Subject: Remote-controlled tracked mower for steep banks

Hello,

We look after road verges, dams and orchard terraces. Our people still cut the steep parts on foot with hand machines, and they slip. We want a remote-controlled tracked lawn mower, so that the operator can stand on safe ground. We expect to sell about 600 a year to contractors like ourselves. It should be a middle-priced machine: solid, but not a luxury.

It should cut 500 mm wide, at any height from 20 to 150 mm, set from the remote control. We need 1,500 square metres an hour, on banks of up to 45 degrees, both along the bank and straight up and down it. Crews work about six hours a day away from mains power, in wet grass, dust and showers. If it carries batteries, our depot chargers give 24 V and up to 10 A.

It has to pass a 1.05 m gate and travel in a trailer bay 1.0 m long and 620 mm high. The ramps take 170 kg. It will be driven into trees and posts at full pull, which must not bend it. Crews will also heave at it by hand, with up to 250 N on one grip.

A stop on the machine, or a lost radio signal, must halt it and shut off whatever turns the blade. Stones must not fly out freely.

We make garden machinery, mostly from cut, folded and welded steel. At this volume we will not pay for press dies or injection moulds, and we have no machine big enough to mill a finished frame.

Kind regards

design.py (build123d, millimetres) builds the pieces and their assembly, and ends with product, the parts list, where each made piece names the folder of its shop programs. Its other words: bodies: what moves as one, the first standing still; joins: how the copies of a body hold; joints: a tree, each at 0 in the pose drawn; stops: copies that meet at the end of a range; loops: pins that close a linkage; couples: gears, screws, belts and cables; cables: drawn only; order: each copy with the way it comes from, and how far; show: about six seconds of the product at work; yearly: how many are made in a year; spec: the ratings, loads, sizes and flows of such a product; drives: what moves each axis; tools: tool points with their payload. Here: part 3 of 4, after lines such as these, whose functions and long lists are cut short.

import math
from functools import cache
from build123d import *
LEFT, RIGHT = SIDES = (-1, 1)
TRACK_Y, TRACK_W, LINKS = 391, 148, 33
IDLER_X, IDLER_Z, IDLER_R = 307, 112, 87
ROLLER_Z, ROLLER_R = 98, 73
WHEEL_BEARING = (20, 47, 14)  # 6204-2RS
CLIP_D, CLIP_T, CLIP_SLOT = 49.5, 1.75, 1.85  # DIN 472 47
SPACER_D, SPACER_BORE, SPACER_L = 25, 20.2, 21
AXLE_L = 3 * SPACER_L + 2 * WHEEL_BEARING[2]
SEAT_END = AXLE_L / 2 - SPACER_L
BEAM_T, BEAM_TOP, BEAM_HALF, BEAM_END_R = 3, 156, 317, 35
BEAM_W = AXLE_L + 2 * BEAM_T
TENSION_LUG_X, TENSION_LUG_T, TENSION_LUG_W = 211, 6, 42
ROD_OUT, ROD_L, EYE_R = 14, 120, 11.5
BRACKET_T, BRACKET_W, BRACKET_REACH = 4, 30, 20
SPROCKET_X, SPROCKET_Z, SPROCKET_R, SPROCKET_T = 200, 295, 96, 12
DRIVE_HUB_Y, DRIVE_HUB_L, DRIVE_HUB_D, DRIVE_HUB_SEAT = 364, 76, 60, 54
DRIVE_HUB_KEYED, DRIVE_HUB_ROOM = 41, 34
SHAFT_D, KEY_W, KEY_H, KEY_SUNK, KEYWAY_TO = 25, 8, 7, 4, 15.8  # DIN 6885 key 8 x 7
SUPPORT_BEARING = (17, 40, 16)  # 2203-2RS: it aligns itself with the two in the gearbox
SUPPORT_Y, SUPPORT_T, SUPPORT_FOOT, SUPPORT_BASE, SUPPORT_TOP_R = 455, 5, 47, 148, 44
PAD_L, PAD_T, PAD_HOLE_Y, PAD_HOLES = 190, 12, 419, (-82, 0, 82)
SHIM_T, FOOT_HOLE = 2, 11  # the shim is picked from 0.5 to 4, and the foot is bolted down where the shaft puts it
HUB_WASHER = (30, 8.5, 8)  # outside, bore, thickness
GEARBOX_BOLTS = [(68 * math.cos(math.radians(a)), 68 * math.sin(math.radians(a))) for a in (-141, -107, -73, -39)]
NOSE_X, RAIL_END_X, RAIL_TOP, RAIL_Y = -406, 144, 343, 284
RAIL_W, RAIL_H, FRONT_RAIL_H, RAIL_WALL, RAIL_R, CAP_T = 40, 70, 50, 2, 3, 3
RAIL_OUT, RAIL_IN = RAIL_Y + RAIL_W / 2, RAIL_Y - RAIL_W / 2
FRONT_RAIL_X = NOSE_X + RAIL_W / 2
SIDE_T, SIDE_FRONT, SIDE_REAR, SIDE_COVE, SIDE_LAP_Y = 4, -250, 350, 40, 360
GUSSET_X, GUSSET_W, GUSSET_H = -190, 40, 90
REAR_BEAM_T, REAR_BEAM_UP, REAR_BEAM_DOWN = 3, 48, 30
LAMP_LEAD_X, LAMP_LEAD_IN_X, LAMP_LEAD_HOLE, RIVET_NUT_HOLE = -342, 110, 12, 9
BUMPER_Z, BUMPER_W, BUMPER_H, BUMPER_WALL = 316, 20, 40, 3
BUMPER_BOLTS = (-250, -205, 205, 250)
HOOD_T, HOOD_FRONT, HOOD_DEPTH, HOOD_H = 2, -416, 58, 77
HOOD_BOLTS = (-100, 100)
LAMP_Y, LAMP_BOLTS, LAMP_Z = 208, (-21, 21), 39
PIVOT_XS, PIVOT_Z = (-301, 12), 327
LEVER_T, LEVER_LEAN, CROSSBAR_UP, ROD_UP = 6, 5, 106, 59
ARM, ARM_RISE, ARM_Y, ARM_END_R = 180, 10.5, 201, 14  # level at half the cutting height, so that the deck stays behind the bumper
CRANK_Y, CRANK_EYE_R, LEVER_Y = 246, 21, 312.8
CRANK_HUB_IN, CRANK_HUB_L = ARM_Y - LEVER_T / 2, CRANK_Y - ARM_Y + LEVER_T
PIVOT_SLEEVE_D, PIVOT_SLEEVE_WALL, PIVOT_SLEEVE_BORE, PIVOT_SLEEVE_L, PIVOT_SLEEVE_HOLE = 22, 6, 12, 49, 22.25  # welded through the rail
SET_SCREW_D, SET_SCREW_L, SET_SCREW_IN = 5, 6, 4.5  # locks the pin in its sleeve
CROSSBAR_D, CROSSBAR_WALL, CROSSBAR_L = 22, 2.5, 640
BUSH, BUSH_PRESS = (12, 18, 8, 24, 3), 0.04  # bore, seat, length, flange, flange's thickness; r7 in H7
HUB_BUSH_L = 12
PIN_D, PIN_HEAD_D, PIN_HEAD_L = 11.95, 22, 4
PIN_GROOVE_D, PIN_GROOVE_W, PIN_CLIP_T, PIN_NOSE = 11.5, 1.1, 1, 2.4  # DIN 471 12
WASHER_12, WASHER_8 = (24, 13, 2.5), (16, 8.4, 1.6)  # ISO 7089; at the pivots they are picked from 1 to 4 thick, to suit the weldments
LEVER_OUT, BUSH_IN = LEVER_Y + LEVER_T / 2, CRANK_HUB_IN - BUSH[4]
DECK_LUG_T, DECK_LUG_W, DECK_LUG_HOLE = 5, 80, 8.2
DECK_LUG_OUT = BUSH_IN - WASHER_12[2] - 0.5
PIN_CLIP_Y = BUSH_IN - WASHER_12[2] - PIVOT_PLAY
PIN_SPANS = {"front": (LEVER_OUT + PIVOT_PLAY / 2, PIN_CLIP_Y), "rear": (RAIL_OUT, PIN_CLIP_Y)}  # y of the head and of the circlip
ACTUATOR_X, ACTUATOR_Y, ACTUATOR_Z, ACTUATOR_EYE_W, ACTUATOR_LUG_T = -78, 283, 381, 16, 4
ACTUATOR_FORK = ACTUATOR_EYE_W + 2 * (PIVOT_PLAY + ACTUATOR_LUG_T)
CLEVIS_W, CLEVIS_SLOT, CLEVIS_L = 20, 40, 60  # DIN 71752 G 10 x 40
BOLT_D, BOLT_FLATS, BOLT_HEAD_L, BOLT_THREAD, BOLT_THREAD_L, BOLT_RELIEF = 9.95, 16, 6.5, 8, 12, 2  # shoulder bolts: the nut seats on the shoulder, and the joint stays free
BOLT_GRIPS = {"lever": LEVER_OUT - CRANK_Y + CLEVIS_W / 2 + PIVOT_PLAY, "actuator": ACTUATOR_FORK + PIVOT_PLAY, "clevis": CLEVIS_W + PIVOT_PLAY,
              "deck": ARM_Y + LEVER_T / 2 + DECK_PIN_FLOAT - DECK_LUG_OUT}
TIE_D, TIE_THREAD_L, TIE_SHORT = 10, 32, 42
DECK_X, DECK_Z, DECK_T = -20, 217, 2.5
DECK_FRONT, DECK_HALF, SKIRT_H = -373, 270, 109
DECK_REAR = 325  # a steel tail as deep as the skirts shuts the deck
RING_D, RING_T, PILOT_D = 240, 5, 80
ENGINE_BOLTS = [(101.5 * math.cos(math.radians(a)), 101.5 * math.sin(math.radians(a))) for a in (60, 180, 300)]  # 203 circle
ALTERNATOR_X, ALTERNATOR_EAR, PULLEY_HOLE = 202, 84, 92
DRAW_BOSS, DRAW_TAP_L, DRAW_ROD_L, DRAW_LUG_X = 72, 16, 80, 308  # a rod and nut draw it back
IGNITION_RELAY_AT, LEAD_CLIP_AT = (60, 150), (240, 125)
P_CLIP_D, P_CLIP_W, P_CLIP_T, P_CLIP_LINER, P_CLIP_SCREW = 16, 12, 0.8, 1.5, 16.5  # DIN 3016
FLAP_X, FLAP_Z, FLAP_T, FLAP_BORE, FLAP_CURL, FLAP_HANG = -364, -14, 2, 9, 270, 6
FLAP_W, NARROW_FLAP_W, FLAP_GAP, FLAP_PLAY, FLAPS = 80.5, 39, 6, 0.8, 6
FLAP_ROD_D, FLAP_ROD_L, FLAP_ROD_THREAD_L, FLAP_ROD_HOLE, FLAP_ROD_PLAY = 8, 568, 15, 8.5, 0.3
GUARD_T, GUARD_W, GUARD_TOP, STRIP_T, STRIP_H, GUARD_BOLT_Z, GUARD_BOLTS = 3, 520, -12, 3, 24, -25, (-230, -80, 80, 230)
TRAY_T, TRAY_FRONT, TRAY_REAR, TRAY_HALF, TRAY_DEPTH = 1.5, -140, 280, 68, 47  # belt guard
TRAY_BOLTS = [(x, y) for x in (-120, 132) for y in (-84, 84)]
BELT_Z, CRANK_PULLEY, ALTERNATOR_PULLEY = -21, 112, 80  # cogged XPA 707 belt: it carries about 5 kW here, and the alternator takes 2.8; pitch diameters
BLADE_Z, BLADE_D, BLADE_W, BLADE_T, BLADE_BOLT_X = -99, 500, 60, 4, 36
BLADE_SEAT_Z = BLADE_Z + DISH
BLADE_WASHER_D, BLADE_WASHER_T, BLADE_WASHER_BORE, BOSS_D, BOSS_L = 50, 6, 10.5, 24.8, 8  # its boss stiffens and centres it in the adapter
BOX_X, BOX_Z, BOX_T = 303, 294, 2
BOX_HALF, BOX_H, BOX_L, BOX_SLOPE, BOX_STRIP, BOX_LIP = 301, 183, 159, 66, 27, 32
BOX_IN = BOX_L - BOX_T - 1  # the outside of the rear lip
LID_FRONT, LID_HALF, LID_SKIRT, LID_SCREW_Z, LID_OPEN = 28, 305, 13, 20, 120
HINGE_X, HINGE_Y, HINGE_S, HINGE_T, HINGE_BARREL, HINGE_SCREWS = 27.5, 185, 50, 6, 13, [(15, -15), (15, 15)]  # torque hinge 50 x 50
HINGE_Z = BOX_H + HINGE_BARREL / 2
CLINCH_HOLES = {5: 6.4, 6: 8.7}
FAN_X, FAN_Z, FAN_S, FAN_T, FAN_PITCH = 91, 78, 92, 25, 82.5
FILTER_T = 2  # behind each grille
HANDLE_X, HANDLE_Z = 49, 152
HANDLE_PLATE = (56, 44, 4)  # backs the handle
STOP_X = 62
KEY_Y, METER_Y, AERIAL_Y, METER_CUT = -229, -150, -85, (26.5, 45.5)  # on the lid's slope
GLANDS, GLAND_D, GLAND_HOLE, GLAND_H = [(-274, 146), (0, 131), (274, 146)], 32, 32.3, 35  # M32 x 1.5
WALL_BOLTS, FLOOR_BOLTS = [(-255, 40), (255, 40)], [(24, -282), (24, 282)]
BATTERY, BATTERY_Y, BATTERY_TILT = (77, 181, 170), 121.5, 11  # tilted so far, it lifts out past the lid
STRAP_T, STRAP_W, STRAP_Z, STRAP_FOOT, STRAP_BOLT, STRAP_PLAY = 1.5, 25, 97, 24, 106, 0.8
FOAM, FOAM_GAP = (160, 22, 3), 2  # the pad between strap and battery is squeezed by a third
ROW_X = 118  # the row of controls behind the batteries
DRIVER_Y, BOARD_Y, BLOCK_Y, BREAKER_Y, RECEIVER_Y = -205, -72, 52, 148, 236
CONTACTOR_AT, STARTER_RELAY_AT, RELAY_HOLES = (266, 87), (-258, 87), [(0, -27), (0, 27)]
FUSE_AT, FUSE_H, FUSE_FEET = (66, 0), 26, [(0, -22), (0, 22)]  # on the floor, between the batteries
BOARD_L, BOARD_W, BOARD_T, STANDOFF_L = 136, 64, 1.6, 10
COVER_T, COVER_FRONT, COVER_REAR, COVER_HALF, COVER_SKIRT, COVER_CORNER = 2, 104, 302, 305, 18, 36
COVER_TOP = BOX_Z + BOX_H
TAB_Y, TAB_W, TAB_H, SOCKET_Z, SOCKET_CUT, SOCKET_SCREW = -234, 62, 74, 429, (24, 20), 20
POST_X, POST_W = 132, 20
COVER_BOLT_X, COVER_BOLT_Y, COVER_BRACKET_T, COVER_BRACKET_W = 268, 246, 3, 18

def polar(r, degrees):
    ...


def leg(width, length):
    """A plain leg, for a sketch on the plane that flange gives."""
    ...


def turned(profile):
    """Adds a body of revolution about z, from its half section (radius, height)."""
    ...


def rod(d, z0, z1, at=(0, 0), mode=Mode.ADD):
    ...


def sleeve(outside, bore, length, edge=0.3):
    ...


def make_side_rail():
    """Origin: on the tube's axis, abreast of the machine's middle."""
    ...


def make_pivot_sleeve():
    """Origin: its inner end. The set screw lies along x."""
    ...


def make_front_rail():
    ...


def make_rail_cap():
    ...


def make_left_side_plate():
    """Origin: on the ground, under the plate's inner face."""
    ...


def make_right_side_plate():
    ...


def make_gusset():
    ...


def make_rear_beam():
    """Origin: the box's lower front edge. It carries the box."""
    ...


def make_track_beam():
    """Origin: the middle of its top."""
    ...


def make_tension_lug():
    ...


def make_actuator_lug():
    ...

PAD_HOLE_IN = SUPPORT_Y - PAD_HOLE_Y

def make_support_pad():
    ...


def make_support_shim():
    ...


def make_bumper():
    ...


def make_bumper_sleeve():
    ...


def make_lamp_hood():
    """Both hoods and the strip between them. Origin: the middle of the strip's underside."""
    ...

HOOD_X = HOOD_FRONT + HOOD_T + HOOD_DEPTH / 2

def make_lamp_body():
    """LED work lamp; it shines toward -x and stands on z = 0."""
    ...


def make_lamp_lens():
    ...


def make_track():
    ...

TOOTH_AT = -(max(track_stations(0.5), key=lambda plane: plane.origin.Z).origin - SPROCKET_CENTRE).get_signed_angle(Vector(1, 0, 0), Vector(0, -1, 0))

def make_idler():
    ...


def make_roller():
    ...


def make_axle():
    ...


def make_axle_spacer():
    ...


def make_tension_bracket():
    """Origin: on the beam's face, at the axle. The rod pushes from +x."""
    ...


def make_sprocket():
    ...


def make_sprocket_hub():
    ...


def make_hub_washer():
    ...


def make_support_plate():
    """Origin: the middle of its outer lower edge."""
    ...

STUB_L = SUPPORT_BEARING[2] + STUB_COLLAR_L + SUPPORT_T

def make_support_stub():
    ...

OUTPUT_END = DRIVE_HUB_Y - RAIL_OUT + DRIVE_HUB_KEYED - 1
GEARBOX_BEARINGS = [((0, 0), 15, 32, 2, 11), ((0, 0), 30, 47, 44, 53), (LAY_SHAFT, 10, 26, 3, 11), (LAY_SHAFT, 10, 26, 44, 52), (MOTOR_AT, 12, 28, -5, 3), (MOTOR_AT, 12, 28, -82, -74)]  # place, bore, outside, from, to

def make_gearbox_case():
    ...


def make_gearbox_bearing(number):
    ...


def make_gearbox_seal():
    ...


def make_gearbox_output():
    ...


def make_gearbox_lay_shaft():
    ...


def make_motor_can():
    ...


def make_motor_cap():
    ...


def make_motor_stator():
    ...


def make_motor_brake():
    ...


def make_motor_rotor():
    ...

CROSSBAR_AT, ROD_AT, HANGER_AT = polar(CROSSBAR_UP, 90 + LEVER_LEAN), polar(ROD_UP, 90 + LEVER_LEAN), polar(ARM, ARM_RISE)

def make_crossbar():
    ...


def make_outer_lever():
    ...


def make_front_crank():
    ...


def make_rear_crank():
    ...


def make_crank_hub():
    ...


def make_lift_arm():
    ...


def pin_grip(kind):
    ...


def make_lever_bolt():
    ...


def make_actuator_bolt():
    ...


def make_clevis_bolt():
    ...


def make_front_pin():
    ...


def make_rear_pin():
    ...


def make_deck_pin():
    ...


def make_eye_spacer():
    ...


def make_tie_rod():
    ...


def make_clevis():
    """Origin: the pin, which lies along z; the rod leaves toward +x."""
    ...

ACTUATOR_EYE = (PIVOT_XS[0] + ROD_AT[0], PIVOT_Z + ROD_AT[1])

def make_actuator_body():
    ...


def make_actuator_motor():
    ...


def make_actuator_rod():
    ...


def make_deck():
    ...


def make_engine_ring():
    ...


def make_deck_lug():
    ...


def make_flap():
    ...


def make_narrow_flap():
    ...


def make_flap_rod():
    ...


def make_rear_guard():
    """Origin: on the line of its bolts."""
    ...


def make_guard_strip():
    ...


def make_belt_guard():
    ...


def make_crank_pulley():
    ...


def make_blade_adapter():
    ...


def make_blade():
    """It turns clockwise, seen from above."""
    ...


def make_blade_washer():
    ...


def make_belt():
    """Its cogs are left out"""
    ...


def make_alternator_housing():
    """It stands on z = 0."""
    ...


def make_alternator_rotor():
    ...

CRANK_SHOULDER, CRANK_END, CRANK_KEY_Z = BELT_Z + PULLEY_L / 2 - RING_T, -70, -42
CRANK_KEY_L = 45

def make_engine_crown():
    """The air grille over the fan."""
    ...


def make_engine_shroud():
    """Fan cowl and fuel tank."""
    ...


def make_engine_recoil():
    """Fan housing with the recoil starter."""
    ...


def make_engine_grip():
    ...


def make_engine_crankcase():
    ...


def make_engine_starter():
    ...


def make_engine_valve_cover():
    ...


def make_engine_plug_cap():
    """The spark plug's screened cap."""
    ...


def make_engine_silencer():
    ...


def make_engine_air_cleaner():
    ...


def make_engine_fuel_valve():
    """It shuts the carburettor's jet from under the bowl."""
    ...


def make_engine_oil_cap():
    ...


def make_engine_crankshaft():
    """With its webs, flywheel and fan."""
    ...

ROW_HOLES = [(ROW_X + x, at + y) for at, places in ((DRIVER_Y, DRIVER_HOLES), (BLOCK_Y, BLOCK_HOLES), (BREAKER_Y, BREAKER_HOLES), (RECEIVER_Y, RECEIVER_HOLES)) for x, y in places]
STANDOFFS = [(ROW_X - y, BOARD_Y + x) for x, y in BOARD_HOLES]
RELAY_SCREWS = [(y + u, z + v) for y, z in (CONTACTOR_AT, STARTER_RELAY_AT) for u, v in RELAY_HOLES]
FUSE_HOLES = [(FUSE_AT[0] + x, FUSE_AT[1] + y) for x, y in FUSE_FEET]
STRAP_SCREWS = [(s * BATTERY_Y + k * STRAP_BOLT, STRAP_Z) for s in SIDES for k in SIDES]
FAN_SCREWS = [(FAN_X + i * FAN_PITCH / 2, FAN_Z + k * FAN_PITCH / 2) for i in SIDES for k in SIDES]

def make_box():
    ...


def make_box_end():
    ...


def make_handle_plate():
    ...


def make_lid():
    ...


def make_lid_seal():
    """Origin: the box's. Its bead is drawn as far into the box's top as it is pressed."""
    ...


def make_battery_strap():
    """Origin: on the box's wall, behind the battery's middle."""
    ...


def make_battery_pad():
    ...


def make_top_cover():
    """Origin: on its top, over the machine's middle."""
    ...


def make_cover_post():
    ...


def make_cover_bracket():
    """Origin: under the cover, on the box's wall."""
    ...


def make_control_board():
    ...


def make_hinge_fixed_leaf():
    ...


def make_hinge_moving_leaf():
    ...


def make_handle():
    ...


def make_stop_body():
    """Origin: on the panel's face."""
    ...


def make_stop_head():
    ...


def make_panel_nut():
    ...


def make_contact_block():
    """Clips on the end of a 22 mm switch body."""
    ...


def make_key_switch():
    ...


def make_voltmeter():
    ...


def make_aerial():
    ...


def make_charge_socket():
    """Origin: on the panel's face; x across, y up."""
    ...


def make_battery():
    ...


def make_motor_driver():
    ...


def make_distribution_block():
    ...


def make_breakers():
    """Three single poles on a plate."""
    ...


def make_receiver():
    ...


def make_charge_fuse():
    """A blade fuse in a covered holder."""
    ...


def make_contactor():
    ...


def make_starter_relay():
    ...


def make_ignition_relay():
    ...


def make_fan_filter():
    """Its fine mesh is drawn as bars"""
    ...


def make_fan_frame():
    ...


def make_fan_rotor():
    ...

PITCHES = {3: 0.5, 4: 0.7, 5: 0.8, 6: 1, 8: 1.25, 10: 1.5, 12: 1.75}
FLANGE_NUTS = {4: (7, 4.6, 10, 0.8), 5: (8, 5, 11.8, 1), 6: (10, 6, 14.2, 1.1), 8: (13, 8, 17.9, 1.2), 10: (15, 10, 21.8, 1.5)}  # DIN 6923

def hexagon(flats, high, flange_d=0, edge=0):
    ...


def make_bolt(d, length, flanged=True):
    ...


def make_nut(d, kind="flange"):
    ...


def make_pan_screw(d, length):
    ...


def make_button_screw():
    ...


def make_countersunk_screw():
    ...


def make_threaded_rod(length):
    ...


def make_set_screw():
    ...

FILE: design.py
def make_bearing_ring(sizes, inner):
    bore, outside, wide = sizes
    split_d = bore + 0.32 * (outside - bore)
    return sleeve(split_d, bore, wide, 0) if inner else sleeve(outside, split_d + 0.6, wide)


def make_circlip():
    with BuildPart() as clip:
        with BuildSketch():
            Circle(CLIP_D / 2)
            with Locations((0, -0.9)):
                Circle(CLIP_D / 2 - 3.5, mode=Mode.SUBTRACT)
            with Locations((-6.6, -20.6), (6.6, -20.6)):
                Circle(2.8)
                Circle(1.25, mode=Mode.SUBTRACT)
            Rectangle(7.3, CLIP_D, align=(Align.CENTER, Align.MAX), mode=Mode.SUBTRACT)
        extrude(amount=CLIP_T)
    return clip.part


def make_pin_clip():
    r = PIN_GROOVE_D / 2
    with BuildPart() as clip:
        with BuildSketch():
            with Locations((0, 0.35)):
                Circle(r + 1.45)
            with Locations((-3.3, -6.5), (3.3, -6.5)):
                Circle(1.75)
                Circle(0.85, mode=Mode.SUBTRACT)
            Circle(r, mode=Mode.SUBTRACT)
            Rectangle(3.3, 2 * PIN_D, align=(Align.CENTER, Align.MAX), mode=Mode.SUBTRACT)
        extrude(amount=PIN_CLIP_T)
    return clip.part


P_CLIP_Z, P_CLIP_LEGS = P_CLIP_D / 2 + P_CLIP_LINER + P_CLIP_T, 2 * P_CLIP_T + 0.2  # the bundle's axis, which lies along y, and the top of the legs


def make_p_clip_band():
    r, bend, upper, end = P_CLIP_Z - P_CLIP_T / 2, 1.5 + P_CLIP_T / 2, P_CLIP_LEGS - P_CLIP_T / 2, P_CLIP_SCREW + P_CLIP_W / 2
    fall = math.degrees(math.asin((P_CLIP_Z - upper - bend) / (r + bend)))
    knee = polar(r + bend, fall)[0]
    with BuildPart() as band:
        with BuildLine(Plane.XZ) as path:
            Line((end, P_CLIP_T / 2), (0, P_CLIP_T / 2))
            CenterArc((0, P_CLIP_Z), r, -90, -270 - fall)
            CenterArc((knee, upper + bend), bend, 180 - fall, 90 + fall)
            Line((knee, upper), (end, upper))
        with BuildSketch(Plane((end, 0, P_CLIP_T / 2), x_dir=(0, 1, 0), z_dir=(-1, 0, 0))):
            Rectangle(P_CLIP_W, P_CLIP_T)
        sweep(path=path.line)
        rod(5.3, 0, P_CLIP_LEGS, (P_CLIP_SCREW, 0), Mode.SUBTRACT)
        fillet(band.edges().filter_by(Axis.Z).group_by(Axis.X)[-1], 0.4 * P_CLIP_W)
    return band.part


def make_p_clip_liner():
    with BuildPart() as liner:
        with BuildSketch(Plane.YZ) as channel:  # it grips the band's edges
            with Locations((0, -0.8)):
                leg(P_CLIP_W + 2.4, P_CLIP_T + P_CLIP_LINER + 0.8)
            with Locations((0, P_CLIP_T / 2)):
                Rectangle(P_CLIP_W + 0.1, P_CLIP_T + 0.1, mode=Mode.SUBTRACT)
            with Locations((0, -0.5)):
                Rectangle(P_CLIP_W - 4, 1.2, mode=Mode.SUBTRACT)
        extrude(amount=7)
        revolve(channel.sketch, Axis((0, 0, P_CLIP_Z), (0, 1, 0)), 294)
        split(bisect_by=Plane.XY)  # the screw presses its lips flat on the deck
    return liner.part


def make_gland():
    """Origin: on the wall's outer face. The insert's holes are drawn as one"""
    with BuildPart() as gland:
        turned([(0, -9), (GLAND_D / 2 - 0.7, -9), (GLAND_D / 2, -8.3), (GLAND_D / 2, 0), (18, 0), (18, 1), (15.6, 1), (15.6, 10), (17.3, 10), (17.3, 25), (15.5, 31), (11.7, GLAND_H), (0, GLAND_H)])
        for z, high in ((1, 7.4), (9.4, 13)):
            with Locations((0, 0, z)):
                add(hexagon(36, high))
        rod(21, -9, GLAND_H, mode=Mode.SUBTRACT)
    return gland.part


def make_gland_nut():
    with BuildPart() as nut:
        add(hexagon(41, 7))
        rod(GLAND_D, 0, 7, mode=Mode.SUBTRACT)
    return nut.part


def make_bush(length):
    bore, _, _, flange_d, flange_t = BUSH
    seat = BUSH[1] + BUSH_PRESS
    with BuildPart() as bush:
        turned([(bore / 2, flange_t - length), (seat / 2 - 0.4, flange_t - length), (seat / 2, flange_t - length + 0.4), (seat / 2, 0), (flange_d / 2, 0), (flange_d / 2, flange_t), (bore / 2, flange_t)])
    return bush.part


def make_key(length):
    with BuildPart() as key:
        with BuildSketch():
            SlotOverall(length, KEY_W)
        extrude(amount=KEY_H)
    return key.part


def make_grommet(hole, bore, outside, lip):
    with BuildPart() as grommet:
        turned([(bore / 2, -2 - lip), (outside / 2, -2 - lip), (outside / 2, -2), (hole / 2, -2), (hole / 2, 0), (outside / 2, 0), (outside / 2, lip), (bore / 2, lip)])
    return grommet.part


def make_rivet_nut():
    with BuildPart() as nut:
        turned([(3, -14), (4.45, -14), (4.45, 0), (6.5, 0), (6.5, 1.5), (3.6, 1.5), (3.6, -7.5), (3, -7.5)])
    return nut.part


def make_clinch_nut(d):
    across, high = {5: (8.7, 2), 6: (11, 4)}[d]
    with BuildPart() as nut:
        turned([(d / 2, -0.9), (CLINCH_HOLES[d] / 2, -0.9), (CLINCH_HOLES[d] / 2, 0), (across / 2, 0), (across / 2, high), (d / 2, high)])
    return nut.part


def make_standoff():
    with BuildPart() as standoff:
        with BuildSketch():
            RegularPolygon(2.75, 6, major_radius=False)
            Circle(1.5, mode=Mode.SUBTRACT)
        extrude(amount=STANDOFF_L)
    return standoff.part


# ---------------------------------------------------------------- places
# A place's z axis points the way that the piece is put on from
X, Y, Z = Vector(1, 0, 0), Vector(0, 1, 0), Vector(0, 0, 1)


def on(point, z=Z, x=None):
    return Plane(Vector(point), x_dir=x if x is not None else (Y if abs(Vector(z).X) > 0.9 else X), z_dir=z).location


def upright(x, y, z):
    """For a flat piece that stands along the machine: its x is x, its y is up."""
    return on((x, y, z), -Y)


def through(places, grip):
    """The nuts of screws that pass through so much."""
    return [at * on((0, 0, -grip), -Z) for at in places]


def along(places, z):
    return [at * Pos(0, 0, z) for at in places]


DECK, BOX = Vector(DECK_X, 0, DECK_Z), Vector(BOX_X, 0, BOX_Z)
ENGINE = Pos(DECK + Z * RING_T)
WHEELS = [on((x, s * TRACK_Y, z), s * Y) for s in SIDES for x, z in ((-IDLER_X, IDLER_Z), (0, ROLLER_Z), (IDLER_X, IDLER_Z))]
BEAM_FACES = [(s * TRACK_Y + k * BEAM_W / 2, k) for s in SIDES for k in SIDES]
TENSIONERS = [on((end * IDLER_X, y, IDLER_Z), k * Y, -end * X) for y, k in BEAM_FACES for end in SIDES]
ROLLER_ENDS = [on((0, y, ROLLER_Z), k * Y) for y, k in BEAM_FACES]
GEARMOTORS = [on((SPROCKET_X, s * RAIL_OUT, SPROCKET_Z), s * Y, -s * X) for s in SIDES]
HUB_AT = DRIVE_HUB_Y - RAIL_OUT
PADS = [on((SPROCKET_X, s * SUPPORT_Y, BEAM_TOP), Z, -s * X) for s in SIDES]
PIVOTS = [(x, PIVOT_Z) for x in PIVOT_XS]
HANGERS = [(x + HANGER_AT[0], z + HANGER_AT[1]) for x, z in PIVOTS]
ROD_PINS = [(x + ROD_AT[0], z + ROD_AT[1]) for x, z in PIVOTS]
ACTUATOR_WAY = Vector(ACTUATOR_EYE[0] - ACTUATOR_X, 0, ACTUATOR_EYE[1] - ACTUATOR_Z).normalized()
ACTUATORS = [on((ACTUATOR_X, s * ACTUATOR_Y, ACTUATOR_Z), ACTUATOR_WAY, Y.cross(ACTUATOR_WAY)) for s in SIDES]
FLAP_WIDTHS = [FLAP_W] * FLAPS + [NARROW_FLAP_W]
FLAP_YS = [sum(FLAP_WIDTHS[:k]) + (k - FLAPS / 2) * FLAP_PLAY + (w - sum(FLAP_WIDTHS)) / 2 for k, w in enumerate(FLAP_WIDTHS)]
FLAP_PLACES = [Pos(DECK + Vector(FLAP_X, y, FLAP_Z)) * Rot(0, -FLAP_HANG, 0) for y in FLAP_YS]
GUARD = on(DECK + Vector(DECK_REAR, 0, GUARD_BOLT_Z), X)
ALTERNATOR = Pos(DECK + X * ALTERNATOR_X)
IGNITION_RELAY, LEAD_CLIP = Pos(DECK + Vector(*IGNITION_RELAY_AT)), on(DECK + Vector(*LEAD_CLIP_AT), Z, Y)
SLEEVE_IN = RAIL_OUT - PIVOT_SLEEVE_L
PIVOT_SLEEVES = [on((x, s * SLEEVE_IN, PIVOT_Z), s * Y, way * Z) for x, way in zip(PIVOT_XS, (-1, 1)) for s in SIDES]
LAMPS = [Pos(FRONT_RAIL_X, s * LAMP_Y, RAIL_TOP) for s in SIDES]
HINGES = [Pos(BOX + Vector(HINGE_X, s * HINGE_Y, HINGE_Z)) for s in SIDES]
STOP = Pos(BOX + Vector(STOP_X, 0, BOX_H))
KEY, METER, AERIAL = (on(BOX + Vector(BOX_L - BOX_SLOPE / 2, y, BOX_H - BOX_SLOPE / 2), X + Z, X - Z) for y in (KEY_Y, METER_Y, AERIAL_Y))
SOCKET = on((COVER_FRONT, TAB_Y, SOCKET_Z), -X, -Y)
FAN = on(BOX + Vector(FAN_X, BOX_T + FILTER_T - BOX_HALF, FAN_Z), Y)
BOARD = Pos(BOX + Vector(ROW_X, BOARD_Y, BOX_T + STANDOFF_L)) * Rot(0, 0, 90)


def across(point, y, way=1):
    """Both sides' places on the crosswise line through a point (x, z), at y from the middle; they face outward, or inward."""
    return [on((point[0], s * y, point[1]), way * s * Y) for s in SIDES]


def on_floor(places, z=0):
    return [Pos(BOX + Vector(x, y, BOX_T + z)) for x, y in places]


def on_wall(places, x=0):
    return [on(BOX + Vector(BOX_T + x, y, z), X) for y, z in places]


def key_seat(z):
    return on((SHAFT_D / 2 - KEY_SUNK, 0, z), X, Z)


PLACES = {
    # chassis
    "Side rail": [Pos(0, s * RAIL_Y, RAIL_TOP - RAIL_H / 2) for s in SIDES],
    "Front rail": [Pos(FRONT_RAIL_X, 0, RAIL_TOP - FRONT_RAIL_H / 2)],
    "Rail cap": [on((NOSE_X + CAP_T, s * RAIL_Y, RAIL_TOP - RAIL_H / 2), -X) for s in SIDES],
    "Left side plate": [Pos(0, SIDE_T - RAIL_OUT, 0)],
    "Right side plate": [Pos(0, RAIL_OUT - SIDE_T, 0)],
    "Gusset": [on((GUSSET_X, s * RAIL_OUT, BEAM_TOP + SIDE_T), s * X, s * Y) for s in SIDES],
    "Rear beam": [Pos(BOX)],
    "Track beam": [Pos(0, s * TRACK_Y, BEAM_TOP) for s in SIDES],
    "Tension lug": [on((end * TENSION_LUG_X, y, IDLER_Z), -k * X, Z) for y, k in BEAM_FACES for end in SIDES],
    "Support pad": PADS,
    "Actuator lug": [upright(ACTUATOR_X, s * ACTUATOR_Y + k * (ACTUATOR_FORK - ACTUATOR_LUG_T) / 2, RAIL_TOP) for s in SIDES for k in SIDES],
    "Pivot sleeve": PIVOT_SLEEVES,
    "Rivet nut": [Pos(POST_X, s * RAIL_Y, RAIL_TOP) for s in SIDES],
    "Rail grommet": [on((x, s * RAIL_Y, z), way) for x, z, way in ((LAMP_LEAD_X, RAIL_TOP, Z), (LAMP_LEAD_IN_X, RAIL_TOP - RAIL_H, -Z)) for s in SIDES],
    "Bumper": [Pos(NOSE_X - BUMPER_W / 2, 0, BUMPER_Z)],
    "Bumper bolt": [on((NOSE_X - BUMPER_W, y, BUMPER_Z), -X) for y in BUMPER_BOLTS],
    "Bumper sleeve": [on((NOSE_X + RAIL_W - RAIL_WALL, y, BUMPER_Z), -X) for y in BUMPER_BOLTS],
    "Lamp hood": [Pos(HOOD_X, 0, RAIL_TOP)],
    "Hood bolt": [Pos(FRONT_RAIL_X, y, RAIL_TOP + HOOD_T) for y in HOOD_BOLTS],
    "Lamp body": LAMPS,
    "Lamp lens": LAMPS,

    "Lamp bolt": [at * on((0, y, -RAIL_WALL), -Z) for at in LAMPS for y in LAMP_BOLTS],
    # track units
    "Track": [Pos(0, s * TRACK_Y, 0) for s in SIDES],
    "Idler": [at for k, at in enumerate(WHEELS) if k % 3 != 1],
    "Roller": WHEELS[1::3],
    "Axle": along(WHEELS, -AXLE_L / 2),
    "Axle spacer": [at * Pos(0, 0, z) for at in WHEELS for z in (-SPACER_L / 2, SEAT_END)],
    "Wheel bearing": [at * Pos(0, 0, z) for at in WHEELS for z in (-SEAT_END, SPACER_L / 2)],
    "Circlip": along(WHEELS, SEAT_END),
    "Tension bracket": TENSIONERS,
    "Axle bolt": along(TENSIONERS, BRACKET_T) + along(ROLLER_ENDS, WASHER_12[2]),
    "Axle washer": ROLLER_ENDS,
    "Tension rod": [at * on((BRACKET_REACH + ROD_L, 0, ROD_OUT), X) for at in TENSIONERS],
    "Tension nut": [at * on((x, 0, ROD_OUT), way * X) for at in TENSIONERS
                    for x, way in ((BRACKET_REACH + BRACKET_T, 1), (IDLER_X - TENSION_LUG_X - TENSION_LUG_T / 2, -1), (IDLER_X - TENSION_LUG_X + TENSION_LUG_T / 2, 1))],
    "Gearmotor": GEARMOTORS,
    "Gearmotor bolt": [at * on((x, y, -SIDE_T), -Z) for at in GEARMOTORS for x, y in GEARBOX_BOLTS],
    "Sprocket key": [at * key_seat(OUTPUT_END - 20) for at in GEARMOTORS],
    "Sprocket hub": along(GEARMOTORS, HUB_AT),
    "Sprocket": [on((SPROCKET_X, s * TRACK_Y, SPROCKET_Z), s * Y, X.rotate(Axis.Y, -TOOTH_AT)) for s in SIDES],
    "Hub washer": along(GEARMOTORS, HUB_AT + DRIVE_HUB_KEYED),
    "Hub bolt": along(GEARMOTORS, HUB_AT + DRIVE_HUB_KEYED + HUB_WASHER[2]),
    "Support bearing": along(GEARMOTORS, HUB_AT + DRIVE_HUB_L - SUPPORT_BEARING[2]),
    "Support stub": along(GEARMOTORS, SUPPORT_Y - RAIL_OUT - STUB_L),
    "Support shim": along(PADS, PAD_T),
    "Support plate": along(PADS, PAD_T + SHIM_T),
    "Support bolt": [at * Pos(x, PAD_HOLE_IN, PAD_T + SHIM_T + SUPPORT_T) for at in PADS for x in PAD_HOLES],
    # lift
    "Crossbar": [on((PIVOT_XS[0] + CROSSBAR_AT[0], -CROSSBAR_L / 2, PIVOT_Z + CROSSBAR_AT[1]), Y)],
    "Outer lever": [upright(PIVOT_XS[0], s * LEVER_Y, PIVOT_Z) for s in SIDES],
    "Front crank": [upright(PIVOT_XS[0], s * CRANK_Y, PIVOT_Z) for s in SIDES],
    "Rear crank": [upright(PIVOT_XS[1], s * CRANK_Y, PIVOT_Z) for s in SIDES],
    "Crank hub": [at for point in PIVOTS for at in across(point, CRANK_HUB_IN)],
    "Lift arm": [upright(x, s * ARM_Y, z) * Rot(0, 0, ARM_RISE) for x, z in PIVOTS for s in SIDES],
    "Bush": across(PIVOTS[0], LEVER_Y - LEVER_T / 2, -1) + [at for point in HANGERS for at in across(point, CRANK_HUB_IN, -1)],
    "Hub bush": [at for point in PIVOTS for at in across(point, CRANK_HUB_IN + CRANK_HUB_L) + across(point, CRANK_HUB_IN, -1)],
    "Front pin": across(PIVOTS[0], PIN_SPANS["front"][0]),
    "Rear pin": across(PIVOTS[1], PIN_SPANS["rear"][0]),
    "Set screw": [at * on((PIN_D / 2 + SET_SCREW_L, 0, SET_SCREW_IN), X) for at in PIVOT_SLEEVES],
    "Deck pin": [at for point in HANGERS for at in across(point, DECK_LUG_OUT + BOLT_GRIPS["deck"])],
    "Pin washer": across(PIVOTS[0], RAIL_OUT) + across(PIVOTS[1], SLEEVE_IN, -1) + [at for point in PIVOTS for at in across(point, PIN_CLIP_Y + WASHER_12[2], -1)]
                  + [at for point in HANGERS for at in across(point, DECK_LUG_OUT)],
    "Tie rod": [on((ROD_PINS[0][0] + TIE_SHORT, s * CRANK_Y, ROD_PINS[0][1]), X) for s in SIDES],
    "Clevis": [on((x, s * CRANK_Y, z), Y, way * X) for s in SIDES for (x, z), way in zip(ROD_PINS, (1, -1))],
    "Actuator": ACTUATORS,
    "Actuator bolt": across((ACTUATOR_X, ACTUATOR_Z), ACTUATOR_Y + ACTUATOR_FORK / 2),
    "Lever bolt": across(ROD_PINS[0], LEVER_OUT),
    "Eye spacer": [at for y in (ACTUATOR_Y + 10.1, CRANK_Y + CLEVIS_W / 2 + 0.4) for at in across(ROD_PINS[0], y)],
    "Clevis bolt": across(ROD_PINS[1], CRANK_Y + CLEVIS_W / 2),
    "Clevis washer": [at for point in ROD_PINS for way in (1, -1) for at in across(point, CRANK_Y + way * (LEVER_T / 2 + 0.2), way)],
    # deck
    "Deck": [Pos(DECK)],
    "Deck lug": [upright(x, s * (DECK_LUG_OUT - DECK_LUG_T / 2), DECK_Z) for x, _ in HANGERS for s in SIDES],
    "Lug gusset": [on((x, s * (DECK_LUG_OUT - DECK_LUG_T), DECK_Z), -s * X, -s * Y) for x, _ in HANGERS for s in SIDES],
    "Engine": [ENGINE],
    "Engine bolt": [on(DECK + Vector(x, y, -DECK_T), -Z) for x, y in ENGINE_BOLTS],
    "Crank key": [ENGINE * key_seat(CRANK_KEY_Z)],
    "Belt": [Pos(DECK + Z * BELT_Z)],
    "Alternator": [ALTERNATOR],
    "Alternator bolt": [ALTERNATOR * Pos(0, s * ALTERNATOR_EAR, 12) for s in SIDES],
    "Draw lug": [on(DECK + X * DRAW_LUG_X, X)],
    "Draw rod": [ALTERNATOR * on((DRAW_BOSS - DRAW_TAP_L + DRAW_ROD_L, 0, ROD_OUT), X)],
    "Draw nut": [on(DECK + Vector(DRAW_LUG_X + TENSION_LUG_T / 2, 0, ROD_OUT), X)],
    "Ignition relay": [IGNITION_RELAY],
    "Relay screw": [IGNITION_RELAY * Pos(*at, 2) for at in RELAY_HOLES],
    "P-clip": [LEAD_CLIP],
    "Clip screw": [LEAD_CLIP * Pos(P_CLIP_SCREW, 0, P_CLIP_LEGS)],
    "Tray bolt": [on(DECK + Vector(x, y, -DECK_T - TRAY_T), -Z) for x, y in TRAY_BOLTS],
    "Blade adapter": [Pos(DECK + Z * (BLADE_SEAT_Z + BLADE_T))],
    "Blade": [Pos(DECK + Z * BLADE_Z)],
    "Blade washer": [on(DECK + Z * BLADE_SEAT_Z, -Z)],
    "Blade bolt": [on(DECK + Z * (BLADE_SEAT_Z - BLADE_WASHER_T), -Z)],
    "Drive bolt": [on(DECK + Vector(s * BLADE_BOLT_X, 0, BLADE_SEAT_Z), -Z) for s in SIDES],
    "Flap": FLAP_PLACES[:-1],
    "Narrow flap": FLAP_PLACES[-1:],
    "Flap rod": [on(DECK + Vector(FLAP_X, -FLAP_ROD_L / 2, FLAP_Z), Y)],
    "Flap washer": across((DECK_X + FLAP_X, DECK_Z + FLAP_Z), DECK_HALF + FLAP_ROD_PLAY),
    "Rear guard": [GUARD],
    "Guard strip": along([GUARD], GUARD_T),
    "Guard bolt": [GUARD * Pos(y, 0, GUARD_T + STRIP_T) for y in GUARD_BOLTS],
    # electrical box and top cover
    "Box": [Pos(BOX)],
    "Box end": [upright(BOX_X, s * (BOX_HALF - BOX_T / 2), BOX_Z) for s in SIDES],
    "Cover bracket": [Pos(BOX_X, s * COVER_BOLT_Y, COVER_TOP - COVER_T) for s in SIDES],
    "Box bolt": on_wall(WALL_BOLTS) + through(on_floor(FLOOR_BOLTS), BOX_T + REAR_BEAM_T),
    "Gland": [on(BOX + Vector(0, y, z), -X, Z if y else Y) for y, z in GLANDS],
    "Clinch nut": [on(BOX + Vector(BOX_IN - BOX_T, 0, LID_SCREW_Z), -X)],
    "Lid screw": [on(BOX + Vector(BOX_L, 0, LID_SCREW_Z), X)],
    "Handle": across((BOX_X + HANDLE_X, BOX_Z + HANDLE_Z), BOX_HALF),
    "Handle plate": across((BOX_X + HANDLE_X, BOX_Z + HANDLE_Z), BOX_HALF - BOX_T, -1),
    "Handle bolt": across((BOX_X + HANDLE_X, BOX_Z + HANDLE_Z), BOX_HALF - BOX_T - HANDLE_PLATE[2], -1),
    "Hinge": HINGES,
    "Hinge screw": [at * Pos(way * x, y, BOX_H + HINGE_T - HINGE_Z) for way in SIDES for at in HINGES for x, y in HINGE_SCREWS],
    "Battery": on_floor([(BOX_T + BATTERY[0] / 2, s * BATTERY_Y) for s in SIDES]),
    "Battery strap": [Pos(BOX + Vector(BOX_T, s * BATTERY_Y, STRAP_Z)) for s in SIDES],
    "Battery pad": [on(BOX + Vector(BOX_T + BATTERY[0] + FOAM_GAP, s * BATTERY_Y, STRAP_Z), -X) for s in SIDES],
    "Strap screw": on_wall(STRAP_SCREWS, STRAP_T),
    "Motor driver": on_floor([(ROW_X, DRIVER_Y)]),
    "Distribution block": on_floor([(ROW_X, BLOCK_Y)]),
    "Breakers": on_floor([(ROW_X, BREAKER_Y)]),
    "Receiver": on_floor([(ROW_X, RECEIVER_Y)]),
    "Charge fuse": on_floor([FUSE_AT]),
    "Contactor": on_wall([CONTACTOR_AT]),
    "Starter relay": on_wall([STARTER_RELAY_AT]),
    "Unit screw": on_floor(ROW_HOLES[:6], 3) + on_floor(ROW_HOLES[6:], 2) + on_wall(RELAY_SCREWS, 2) + [SOCKET * Pos(s * SOCKET_SCREW, 0, 3) for s in SIDES] + on_floor(FUSE_HOLES, 2),
    "Control board": [BOARD],
    "Standoff": on_floor(STANDOFFS),
    "Board screw": through(on_floor(STANDOFFS), BOX_T) + on_floor(STANDOFFS, STANDOFF_L + BOARD_T),
    "Fan": [FAN],
    "Fan screw": [on(BOX + Vector(x, -BOX_HALF, z), -Y) for x, z in FAN_SCREWS],
    "Fan filter": across((BOX_X + FAN_X, BOX_Z + FAN_Z), BOX_HALF - BOX_T, -1),
    "Filter screw": [on(BOX + Vector(x, BOX_HALF, z), Y) for x, z in FAN_SCREWS],
    "Stop": [STOP],
    "Key switch": [KEY],
    "Panel nut": through([STOP, KEY], BOX_T),
    "Voltmeter": [METER],
    "Aerial": [AERIAL],
    "Top cover": [Pos(0, 0, COVER_TOP)],
    "Charge socket": [SOCKET],
    "Cover post": [Pos(POST_X, s * RAIL_Y, RAIL_TOP) for s in SIDES],
    "Post washer": [Pos(POST_X, s * RAIL_Y, COVER_TOP) for s in SIDES],
    "Post bolt": [Pos(POST_X, s * RAIL_Y, COVER_TOP + 1.6) for s in SIDES],
    "Cover bolt": [Pos(COVER_BOLT_X, s * COVER_BOLT_Y, COVER_TOP) for s in SIDES],
}
PLACES.update({
    "Bumper nut": through(PLACES["Bumper bolt"], BUMPER_W + RAIL_W),
    "Hood nut": through(PLACES["Hood bolt"], HOOD_T + RAIL_WALL),
    "Alternator nut": through(PLACES["Alternator bolt"], 12 + DECK_T),
    "Relay nut": through(PLACES["Relay screw"], 2 + DECK_T),
    "Clip nut": through(PLACES["Clip screw"], P_CLIP_LEGS + DECK_T),
    "Flap nut": along(PLACES["Flap washer"], WASHER_8[2]),
    "Deck nut": through(PLACES["Deck pin"], BOLT_GRIPS["deck"] + DECK_LUG_T),
    "Tray nut": through(PLACES["Tray bolt"], DECK_T + TRAY_T),
    "Pin clip": [at for kind in PIN_SPANS for at in through(PLACES[f"{kind.capitalize()} pin"], pin_grip(kind))],
    "Linkage nut": [at for kind in ("actuator", "lever", "clevis") for at in through(PLACES[f"{kind.capitalize()} bolt"], BOLT_GRIPS[kind])],
    "Tie nut": [at * on((CLEVIS_L, 0, 0), X) for at in PLACES["Clevis"]],
    "Gland nut": through(PLACES["Gland"], BOX_T),
    "Hinge nut": through(PLACES["Hinge screw"], HINGE_T + BOX_T),
    "Guard nut": through(PLACES["Guard bolt"], GUARD_T + STRIP_T + DECK_T),
    "Box nut": through(PLACES["Box bolt"], BOX_T + REAR_BEAM_T),
    "Strap nut": through(PLACES["Strap screw"], STRAP_T + BOX_T),
    "Unit nut": through(on_floor(ROW_HOLES) + on_wall(RELAY_SCREWS) + [SOCKET * Pos(s * SOCKET_SCREW, 0, 0) for s in SIDES] + on_floor(FUSE_HOLES), BOX_T),
    "Fan nut": through(PLACES["Fan screw"], BOX_T + FILTER_T + FAN_T),
    "Filter nut": through(PLACES["Filter screw"], BOX_T + FILTER_T),
    "Aerial nut": through([AERIAL], BOX_T),
    "Cover nut": through(PLACES["Cover bolt"], COVER_T + COVER_BRACKET_T),
})
for name, numbers in (("Output rear bearing", (0,)), ("Output front bearing", (1,)), ("Lay shaft bearing", (2, 3)), ("Motor bearing", (4, 5))):
    PLACES[name] = [at * Pos(*GEARBOX_BEARINGS[k][0], GEARBOX_BEARINGS[k][3]) for at in GEARMOTORS for k in numbers]


def placed(name, piece):
    return [at * piece for at in PLACES[name]]


if __name__ == "__main__":
    assembly = Compound(children=[
        *placed("Side rail", make_side_rail()),  # Side rail
        *placed("Front rail", make_front_rail()),  # Front rail
        *placed("Rail cap", make_rail_cap()),  # Rail cap
        *placed("Left side plate", make_left_side_plate()),  # Left side plate
        *placed("Right side plate", make_right_side_plate()),  # Right side plate
        *placed("Gusset", make_gusset()),  # Gusset
        *placed("Rear beam", make_rear_beam()),  # Rear beam
        *placed("Track beam", make_track_beam()),  # Track beam
        *placed("Tension lug", make_tension_lug()),  # Tension lug
        *placed("Support pad", make_support_pad()),  # Support pad
        *placed("Actuator lug", make_actuator_lug()),  # Actuator lug
        *placed("Pivot sleeve", make_pivot_sleeve()),  # Pivot sleeve
        *placed("Rivet nut", make_rivet_nut()),  # Rivet nut
        *placed("Rail grommet", make_grommet(LAMP_LEAD_HOLE, 8, 15, 2)),  # Rail grommet
        *placed("Bumper", make_bumper()),  # Bumper
        *placed("Bumper sleeve", make_bumper_sleeve()),  # Bumper sleeve
        *placed("Bumper bolt", make_bolt(10, 80)),  # Bumper bolt
        *placed("Bumper nut", make_nut(10)),  # Bumper nut
        *placed("Lamp hood", make_lamp_hood()),  # Lamp hood
        *placed("Hood bolt", make_bolt(8, 16)),  # Hood bolt
        *placed("Hood nut", make_nut(8)),  # Hood nut
        *placed("Lamp body", make_lamp_body()),  # Lamp body
        *placed("Lamp lens", make_lamp_lens()),  # Lamp lens
        *placed("Lamp bolt", make_bolt(6, 12)),  # Lamp bolt

        *placed("Track", make_track()),  # Track
        *placed("Idler", make_idler()),  # Idler
        *placed("Roller", make_roller()),  # Roller
        *placed("Axle", make_axle()),  # Axle
        *placed("Axle spacer", make_axle_spacer()),  # Axle spacer
        *placed("Wheel bearing", make_bearing_ring(WHEEL_BEARING, True)),  # Wheel bearing inner
        *placed("Wheel bearing", make_bearing_ring(WHEEL_BEARING, False)),  # Wheel bearing outer
        *placed("Circlip", make_circlip()),  # Circlip
        *placed("Tension bracket", make_tension_bracket()),  # Tension bracket
        *placed("Axle bolt", make_bolt(12, 30)),  # Axle bolt
        *placed("Axle washer", sleeve(*WASHER_12, 0)),  # Axle washer
        *placed("Tension rod", make_threaded_rod(ROD_L)),  # Tension rod
        *placed("Tension nut", make_nut(10, "plain")),  # Tension nut
        *placed("Gearmotor", make_gearbox_case()),  # Gearbox case
        *placed("Gearmotor", make_gearbox_output()),  # Gearbox output
        *placed("Gearmotor", make_gearbox_lay_shaft()),  # Gearbox lay shaft
        *placed("Gearmotor", make_gearbox_seal()),  # Gearbox seal
        *placed("Output rear bearing", make_gearbox_bearing(0)),  # Output rear bearing
        *placed("Output front bearing", make_gearbox_bearing(1)),  # Output front bearing
        *placed("Lay shaft bearing", make_gearbox_bearing(2)),  # Lay shaft bearing
        *placed("Motor bearing", make_gearbox_bearing(4)),  # Motor bearing
        *placed("Gearmotor", make_motor_can()),  # Motor can
        *placed("Gearmotor", make_motor_cap()),  # Motor cap
        *placed("Gearmotor", make_motor_stator()),  # Motor stator
        *placed("Gearmotor", make_motor_rotor()),  # Motor rotor
        *placed("Gearmotor", make_motor_brake()),  # Motor brake
        *placed("Gearmotor bolt", make_bolt(8, 20)),  # Gearmotor bolt
        *placed("Sprocket key", make_key(32)),  # Sprocket key
        *placed("Sprocket hub", make_sprocket_hub()),  # Sprocket hub
        *placed("Sprocket", make_sprocket()),  # Sprocket
        *placed("Hub washer", make_hub_washer()),  # Hub washer
        *placed("Hub bolt", make_bolt(8, 25)),  # Hub bolt
        *placed("Support bearing", make_bearing_ring(SUPPORT_BEARING, True)),  # Support bearing inner
        *placed("Support bearing", make_bearing_ring(SUPPORT_BEARING, False)),  # Support bearing outer
        *placed("Support stub", make_support_stub()),  # Support stub
        *placed("Support shim", make_support_shim()),  # Support shim
        *placed("Support plate", make_support_plate()),  # Support plate
        *placed("Support bolt", make_bolt(8, 16)),  # Support bolt

        *placed("Crossbar", make_crossbar()),  # Crossbar
        *placed("Outer lever", make_outer_lever()),  # Outer lever
        *placed("Front crank", make_front_crank()),  # Front crank
        *placed("Rear crank", make_rear_crank()),  # Rear crank
        *placed("Crank hub", make_crank_hub()),  # Crank hub
        *placed("Lift arm", make_lift_arm()),  # Lift arm
        *placed("Bush", make_bush(BUSH[2])),  # Bush
        *placed("Hub bush", make_bush(HUB_BUSH_L)),  # Hub bush
        *placed("Front pin", make_front_pin()),  # Front pin
        *placed("Rear pin", make_rear_pin()),  # Rear pin
        *placed("Set screw", make_set_screw()),  # Set screw
        *placed("Deck pin", make_deck_pin()),  # Deck pin
        *placed("Deck nut", make_nut(BOLT_THREAD, "lock")),  # Deck nut
        *placed("Pin washer", sleeve(*WASHER_12, 0)),  # Pin washer
        *placed("Pin clip", make_pin_clip()),  # Pin clip
        *placed("Tie rod", make_tie_rod()),  # Tie rod
        *placed("Tie nut", make_nut(10, "plain")),  # Tie nut
        *placed("Clevis", make_clevis()),  # Clevis
        *placed("Actuator", make_actuator_body()),  # Actuator body
        *placed("Actuator", make_actuator_motor()),  # Actuator motor
        *placed("Actuator", make_actuator_rod()),  # Actuator rod
        *placed("Actuator bolt", make_actuator_bolt()),  # Actuator bolt
        *placed("Lever bolt", make_lever_bolt()),  # Lever bolt
        *placed("Eye spacer", make_eye_spacer()),  # Eye spacer
        *placed("Clevis bolt", make_clevis_bolt()),  # Clevis bolt
        *placed("Clevis washer", sleeve(18, 10.5, 1.6, 0)),  # Clevis washer
        *placed("Linkage nut", make_nut(BOLT_THREAD, "lock")),  # Linkage nut

        *placed("Deck", make_deck()),  # Deck
        *placed("Deck", make_engine_ring()),  # Engine ring
        *placed("Deck lug", make_deck_lug()),  # Deck lug
        *placed("Lug gusset", make_gusset()),  # Lug gusset
        *placed("Engine", make_engine_crankcase()),  # Engine crankcase
        *placed("Engine", make_engine_crankshaft()),  # Engine crankshaft
        *placed("Engine", make_engine_shroud()),  # Engine shroud
        *placed("Engine", make_engine_crown()),  # Engine crown
        *placed("Engine", make_engine_recoil()),  # Engine recoil
        *placed("Engine", make_engine_grip()),  # Engine grip
        *placed("Engine", make_engine_starter()),  # Engine starter
        *placed("Engine", make_engine_valve_cover()),  # Engine valve cover
        *placed("Engine", make_engine_plug_cap()),  # Engine plug cap
        *placed("Engine", make_engine_silencer()),  # Engine silencer
        *placed("Engine", make_engine_air_cleaner()),  # Engine air cleaner
        *placed("Engine", make_engine_fuel_valve()),  # Engine fuel valve
        *placed("Engine", make_engine_oil_cap()),  # Engine oil cap
        *placed("Engine bolt", make_bolt(10, 30)),  # Engine bolt
        *placed("Crank key", make_key(CRANK_KEY_L)),  # Crank key
        *placed("Belt", make_crank_pulley()),  # Crank pulley
        *placed("Belt", make_belt()),  # Belt
        *placed("Alternator", make_alternator_housing()),  # Alternator housing
        *placed("Alternator", make_alternator_rotor()),  # Alternator rotor
        *placed("Alternator bolt", make_bolt(8, 25)),  # Alternator bolt
        *placed("Alternator nut", make_nut(8)),  # Alternator nut
        *placed("Draw lug", make_tension_lug()),  # Draw lug
        *placed("Draw rod", make_threaded_rod(DRAW_ROD_L)),  # Draw rod
        *placed("Draw nut", make_nut(10, "lock")),  # Draw nut
        *placed("Ignition relay", make_ignition_relay()),  # Ignition relay
        *placed("Relay screw", make_pan_screw(4, 12)),  # Relay screw
        *placed("Relay nut", make_nut(4)),  # Relay nut
        *placed("P-clip", make_p_clip_band()),  # P-clip band
        *placed("P-clip", make_p_clip_liner()),  # P-clip liner
        *placed("Clip screw", make_pan_screw(5, 12)),  # Clip screw
        *placed("Clip nut", make_nut(5)),  # Clip nut
        *placed("Deck", make_belt_guard()),  # Belt guard
        *placed("Tray bolt", make_bolt(6, 12)),  # Tray bolt
        *placed("Tray nut", make_clinch_nut(6)),  # Tray nut
        *placed("Blade adapter", make_blade_adapter()),  # Blade adapter
        *placed("Blade", make_blade()),  # Blade
        *placed("Blade washer", make_blade_washer()),  # Blade washer
        *placed("Blade bolt", make_bolt(10, 50, False)),  # Blade bolt
        *placed("Drive bolt", make_bolt(8, 16)),  # Drive bolt
        *placed("Flap", make_flap()),  # Flap
        *placed("Narrow flap", make_narrow_flap()),  # Narrow flap
        *placed("Flap rod", make_flap_rod()),  # Flap rod
        *placed("Flap washer", sleeve(*WASHER_8, 0)),  # Flap washer
        *placed("Flap nut", make_nut(FLAP_ROD_D, "lock")),  # Flap nut
        *placed("Rear guard", make_rear_guard()),  # Rear guard
        *placed("Guard strip", make_guard_strip()),  # Guard strip
        *placed("Guard bolt", make_bolt(6, 16)),  # Guard bolt
        *placed("Guard nut", make_nut(6)),  # Guard nut

        *placed("Box", make_box()),  # Box
        *placed("Box end", make_box_end()),  # Box end
        *placed("Cover bracket", make_cover_bracket()),  # Cover bracket
        *placed("Box bolt", make_bolt(8, 16)),  # Box bolt
        *placed("Box nut", make_nut(8)),  # Box nut
        *placed("Gland", make_gland()),  # Gland
        *placed("Gland nut", make_gland_nut()),  # Gland nut
        *placed("Box", make_lid()),  # Lid
        *placed("Box", make_lid_seal()),  # Lid seal
        *placed("Clinch nut", make_clinch_nut(6)),  # Clinch nut
        *placed("Lid screw", make_button_screw()),  # Lid screw
        *placed("Handle", make_handle()),  # Handle
        *placed("Handle plate", make_handle_plate()),  # Handle plate
        *placed("Handle bolt", make_bolt(8, 20)),  # Handle bolt
        *placed("Hinge", make_hinge_fixed_leaf()),  # Hinge fixed leaf
        *placed("Hinge", make_hinge_moving_leaf()),  # Hinge moving leaf
        *placed("Hinge screw", make_countersunk_screw()),  # Hinge screw
        *placed("Hinge nut", make_clinch_nut(5)),  # Hinge nut
        *placed("Battery", make_battery()),  # Battery
        *placed("Battery strap", make_battery_strap()),  # Battery strap
        *placed("Battery pad", make_battery_pad()),  # Battery pad
        *placed("Strap screw", make_pan_screw(5, 12)),  # Strap screw
        *placed("Strap nut", make_nut(5)),  # Strap nut
        *placed("Motor driver", make_motor_driver()),  # Motor driver
        *placed("Distribution block", make_distribution_block()),  # Distribution block
        *placed("Breakers", make_breakers()),  # Breakers
        *placed("Receiver", make_receiver()),  # Receiver
        *placed("Charge fuse", make_charge_fuse()),  # Charge fuse
        *placed("Contactor", make_contactor()),  # Contactor
        *placed("Starter relay", make_starter_relay()),  # Starter relay
        *placed("Unit screw", make_pan_screw(4, 12)),  # Unit screw
        *placed("Unit nut", make_nut(4)),  # Unit nut
        *placed("Control board", make_control_board()),  # Control board
        *placed("Standoff", make_standoff()),  # Standoff
        *placed("Board screw", make_pan_screw(3, 6)),  # Board screw
        *placed("Fan", make_fan_frame()),  # Fan frame
        *placed("Fan", make_fan_rotor()),  # Fan rotor
        *placed("Fan screw", make_pan_screw(4, 35)),  # Fan screw
        *placed("Fan nut", make_nut(4)),  # Fan nut
        *placed("Fan filter", make_fan_filter()),  # Fan filter
        *placed("Filter screw", make_pan_screw(4, 12)),  # Filter screw
        *placed("Filter nut", make_nut(4)),  # Filter nut
        *placed("Stop", make_stop_body()),  # Stop body
        *placed("Stop", make_stop_head()),  # Stop head
        *placed("Key switch", make_key_switch()),  # Key switch
        *placed("Panel nut", make_panel_nut()),  # Panel nut
        *placed("Stop", make_contact_block()),  # Stop contacts
        *placed("Key switch", make_contact_block()),  # Key contacts
        *placed("Voltmeter", make_voltmeter()),  # Voltmeter
        *placed("Aerial", make_aerial()),  # Aerial
        *placed("Aerial nut", make_nut(6)),  # Aerial nut
        *placed("Top cover", make_top_cover()),  # Top cover
        *placed("Charge socket", make_charge_socket()),  # Charge socket
        *placed("Cover post", make_cover_post()),  # Cover post
        *placed("Post washer", sleeve(18, 6.4, 1.6, 0)),  # Post washer
        *placed("Post bolt", make_bolt(6, 150, False)),  # Post bolt
        *placed("Cover bolt", make_bolt(6, 16)),  # Cover bolt

        *placed("Cover nut", make_nut(6)),  # Cover nut
    ])


# ---------------------------------------------------------------- pieces
GREEN, BLACK, YELLOW_ZINC, BLACK_ZINC, ZINC, ALUMINIUM = "#3f9a3a paint", "#141416 paint", "#c9a45c zinc steel", "#1c1c1e zinc steel", "zinc steel", "aluminium"
STEEL, SHEET = "mild steel S235", "steel DC01"


def made(material, finish, *names):
    return {name: {"folder": name.lower().replace(" ", "_"), "material": material, "finish": finish} for name in names}


def bought(name, material, finish, grams, *threads, **more):
    return {"bought": name, "material": material, "finish": finish, "grams": grams, **({"threads": list(threads)} if threads else {}), **more}


def thread(d, start, end, male=False, pitch=None):
    return {"male": male, "d": d, "pitch": pitch or PITCHES[d], "from": list(start), "to": list(end)}


def flange_bolt(d, length):
    grams = round({6: 5.1, 8: 10.2, 10: 16.5, 12: 26}[d] + 0.0054 * d * d * length, 1)
    return bought(f"hex flange bolt M{d} x {length}, class 8.8, zinc plated, DIN 6921", "steel", YELLOW_ZINC, grams, thread(d, (0, 0, -2 * PITCHES[d]), (0, 0, -length), True))


def flange_nut(d):
    name = f"serrated flange nut M{d}, class 8, zinc plated" + ", DIN 6923" * (d > 4)
    return bought(name, "steel", YELLOW_ZINC, {4: 1.5, 5: 2.1, 6: 3.8, 8: 7.9, 10: 13}[d], thread(d, (0, 0, 0), (0, 0, FLANGE_NUTS[d][1])))


def standard(name, finish=YELLOW_ZINC):
    return {"bought": name, "finish": finish}


GEARMOTOR = "brushless gear motor 24 V 750 W 3000 rpm with Hall sensors, spring brake and 28:1 spur gearbox"
PETROL_ENGINE = "four-stroke petrol motor, vertical shaft engine 225 cc 4.4 kW, governed at 3600 rpm, 24 V electric start, 24 V fuel valve that shuts when unfed, automatic choke, 1.2 L tank, 25 mm keyed shaft"
ACTUATOR = "linear actuator 24 V 50 W, 1000 N, 50 mm stroke, 8 mm/s, self-locking lead screw with adjustable end switches, IP65"
GENERATOR = "alternator 28 V 55 A with built-in regulator, avalanche diodes and 80 mm SPA pulley"
WORK_LAMP = "LED work lamp 24 V 15 W, IP67"
STOP_BUTTON = "emergency stop button 22 mm, 40 mm mushroom head, turn to release, with clip-on contacts 2 NC 10 A"
KEY_SWITCH = "key switch 22 mm, two positions, with clip-on contacts 10 A"
HINGE = "constant-torque hinge 50 x 50, 2 N m, with a stop at 120 degrees, black zinc alloy, countersunk for M5"
BOX_FAN = "axial fan 92 x 92 x 25 with brushless motor 24 V 3 W, IP55"
P_CLIP = "long-legged rubber-lined steel cable clip DIN 3016, 16 x 12, M5"

PIECES = {  # nuts are serrated, nylon-locked or jammed; bolts in tapped holes go in with medium thread locker
    **made(STEEL, GREEN, "Side rail", "Front rail", "Rail cap", "Left side plate", "Right side plate", "Gusset", "Rear beam", "Track beam", "Tension lug", "Support pad", "Actuator lug", "Pivot sleeve", "Cover bracket", "Handle plate"),
    **made(SHEET, GREEN, "Lamp hood", "Box", "Box end", "Lid", "Top cover"),
    **made(STEEL, BLACK, "Bumper", "Sprocket", "Sprocket hub", "Support plate", "Support stub", "Crossbar", "Outer lever", "Front crank", "Rear crank", "Crank hub", "Lift arm", "Deck", "Engine ring", "Deck lug", "Guard strip", "Cover post"),
    **{name: {"folder": folder, "material": STEEL, "finish": BLACK} for name, folder in (("Lug gusset", "gusset"), ("Draw lug", "tension_lug"))},
    **made(SHEET, BLACK, "Flap", "Narrow flap", "Belt guard", "Battery strap"),
    **made(STEEL, YELLOW_ZINC, "Tension bracket", "Tie rod"),
    **made(STEEL, ZINC, "Bumper sleeve", "Axle spacer", "Eye spacer", "Flap rod", "Hub washer"),
    **made(STEEL, BLACK_ZINC, "Support shim"),
    **made("steel C45", ZINC, "Axle", "Front pin", "Rear pin", "Deck pin", "Blade adapter", "Blade washer"),
    **made("steel C45", YELLOW_ZINC, "Lever bolt", "Actuator bolt", "Clevis bolt"),
    **made("cast iron", BLACK, "Idler", "Roller"),
    **made("alloy steel 42CrMo4", "blackened steel", "Blade"),
    **made("aluminium 6061-T6", ALUMINIUM, "Crank pulley"),
    **made("rubber EPDM", "black rubber", "Rear guard"),
    **made("FR4", "green plastic", "Control board"),
    "Track": bought("endless rubber track belt 148 x 60 x 33, steel cords and forged steel drive bars", "rubber", "#2b2b2e rubber", 8500),
    "Belt": bought("cogged narrow V-belt XPA 707, 12.7 x 10", "rubber", "black rubber", 78, flexible=True),
    "Gearbox case": bought(GEARMOTOR, "aluminium", "#2a2a2c paint", 1350, *[thread(8, (x, y, 0), (x, y, 19)) for x, y in GEARBOX_BOLTS]),
    "Gearbox output": bought(GEARMOTOR, "steel", "steel", 1100, thread(8, (0, 0, OUTPUT_END), (0, 0, OUTPUT_END - 22))),
    "Gearbox lay shaft": bought(GEARMOTOR, "steel", "steel", 350),
    "Gearbox seal": bought(GEARMOTOR, "rubber NBR", "black rubber", 6),
    "Output rear bearing": bought(GEARMOTOR, "steel", "steel", 30),
    "Output front bearing": bought(GEARMOTOR, "steel", "steel", 48),
    "Lay shaft bearing": bought(GEARMOTOR, "steel", "steel", 19),
    "Motor bearing": bought(GEARMOTOR, "steel", "steel", 22),
    "Motor can": bought(GEARMOTOR, "steel", BLACK, 420),
    "Motor cap": bought(GEARMOTOR, "aluminium", ALUMINIUM, 230),
    "Motor stator": bought(GEARMOTOR, "steel", "copper", 1200),
    "Motor rotor": bought(GEARMOTOR, "steel", "steel", 720),
    "Motor brake": bought(GEARMOTOR, "steel", "blackened steel", 520),
    "Actuator body": bought(ACTUATOR, "aluminium", ALUMINIUM, 520),
    "Actuator motor": bought(ACTUATOR, "steel", ALUMINIUM, 380),
    "Actuator rod": bought(ACTUATOR, "aluminium", "chrome", 110),
    "Engine crankcase": bought(PETROL_ENGINE, "aluminium", "#4a4b4d paint", 6400, *[thread(10, (x, y, 0), (x, y, 28)) for x, y in ENGINE_BOLTS]),
    "Engine crankshaft": bought(PETROL_ENGINE, "steel", "steel", 3700, thread(10, (0, 0, CRANK_END), (0, 0, CRANK_END + 26))),
    "Engine shroud": bought(PETROL_ENGINE, "PP", "#1c1c1e plastic", 1100),
    "Engine crown": bought(PETROL_ENGINE, "PP", "#2a2a2d plastic", 170),
    "Engine recoil": bought(PETROL_ENGINE, "steel", "#08080a paint", 650),
    "Engine grip": bought(PETROL_ENGINE, "PP", "black plastic", 30),
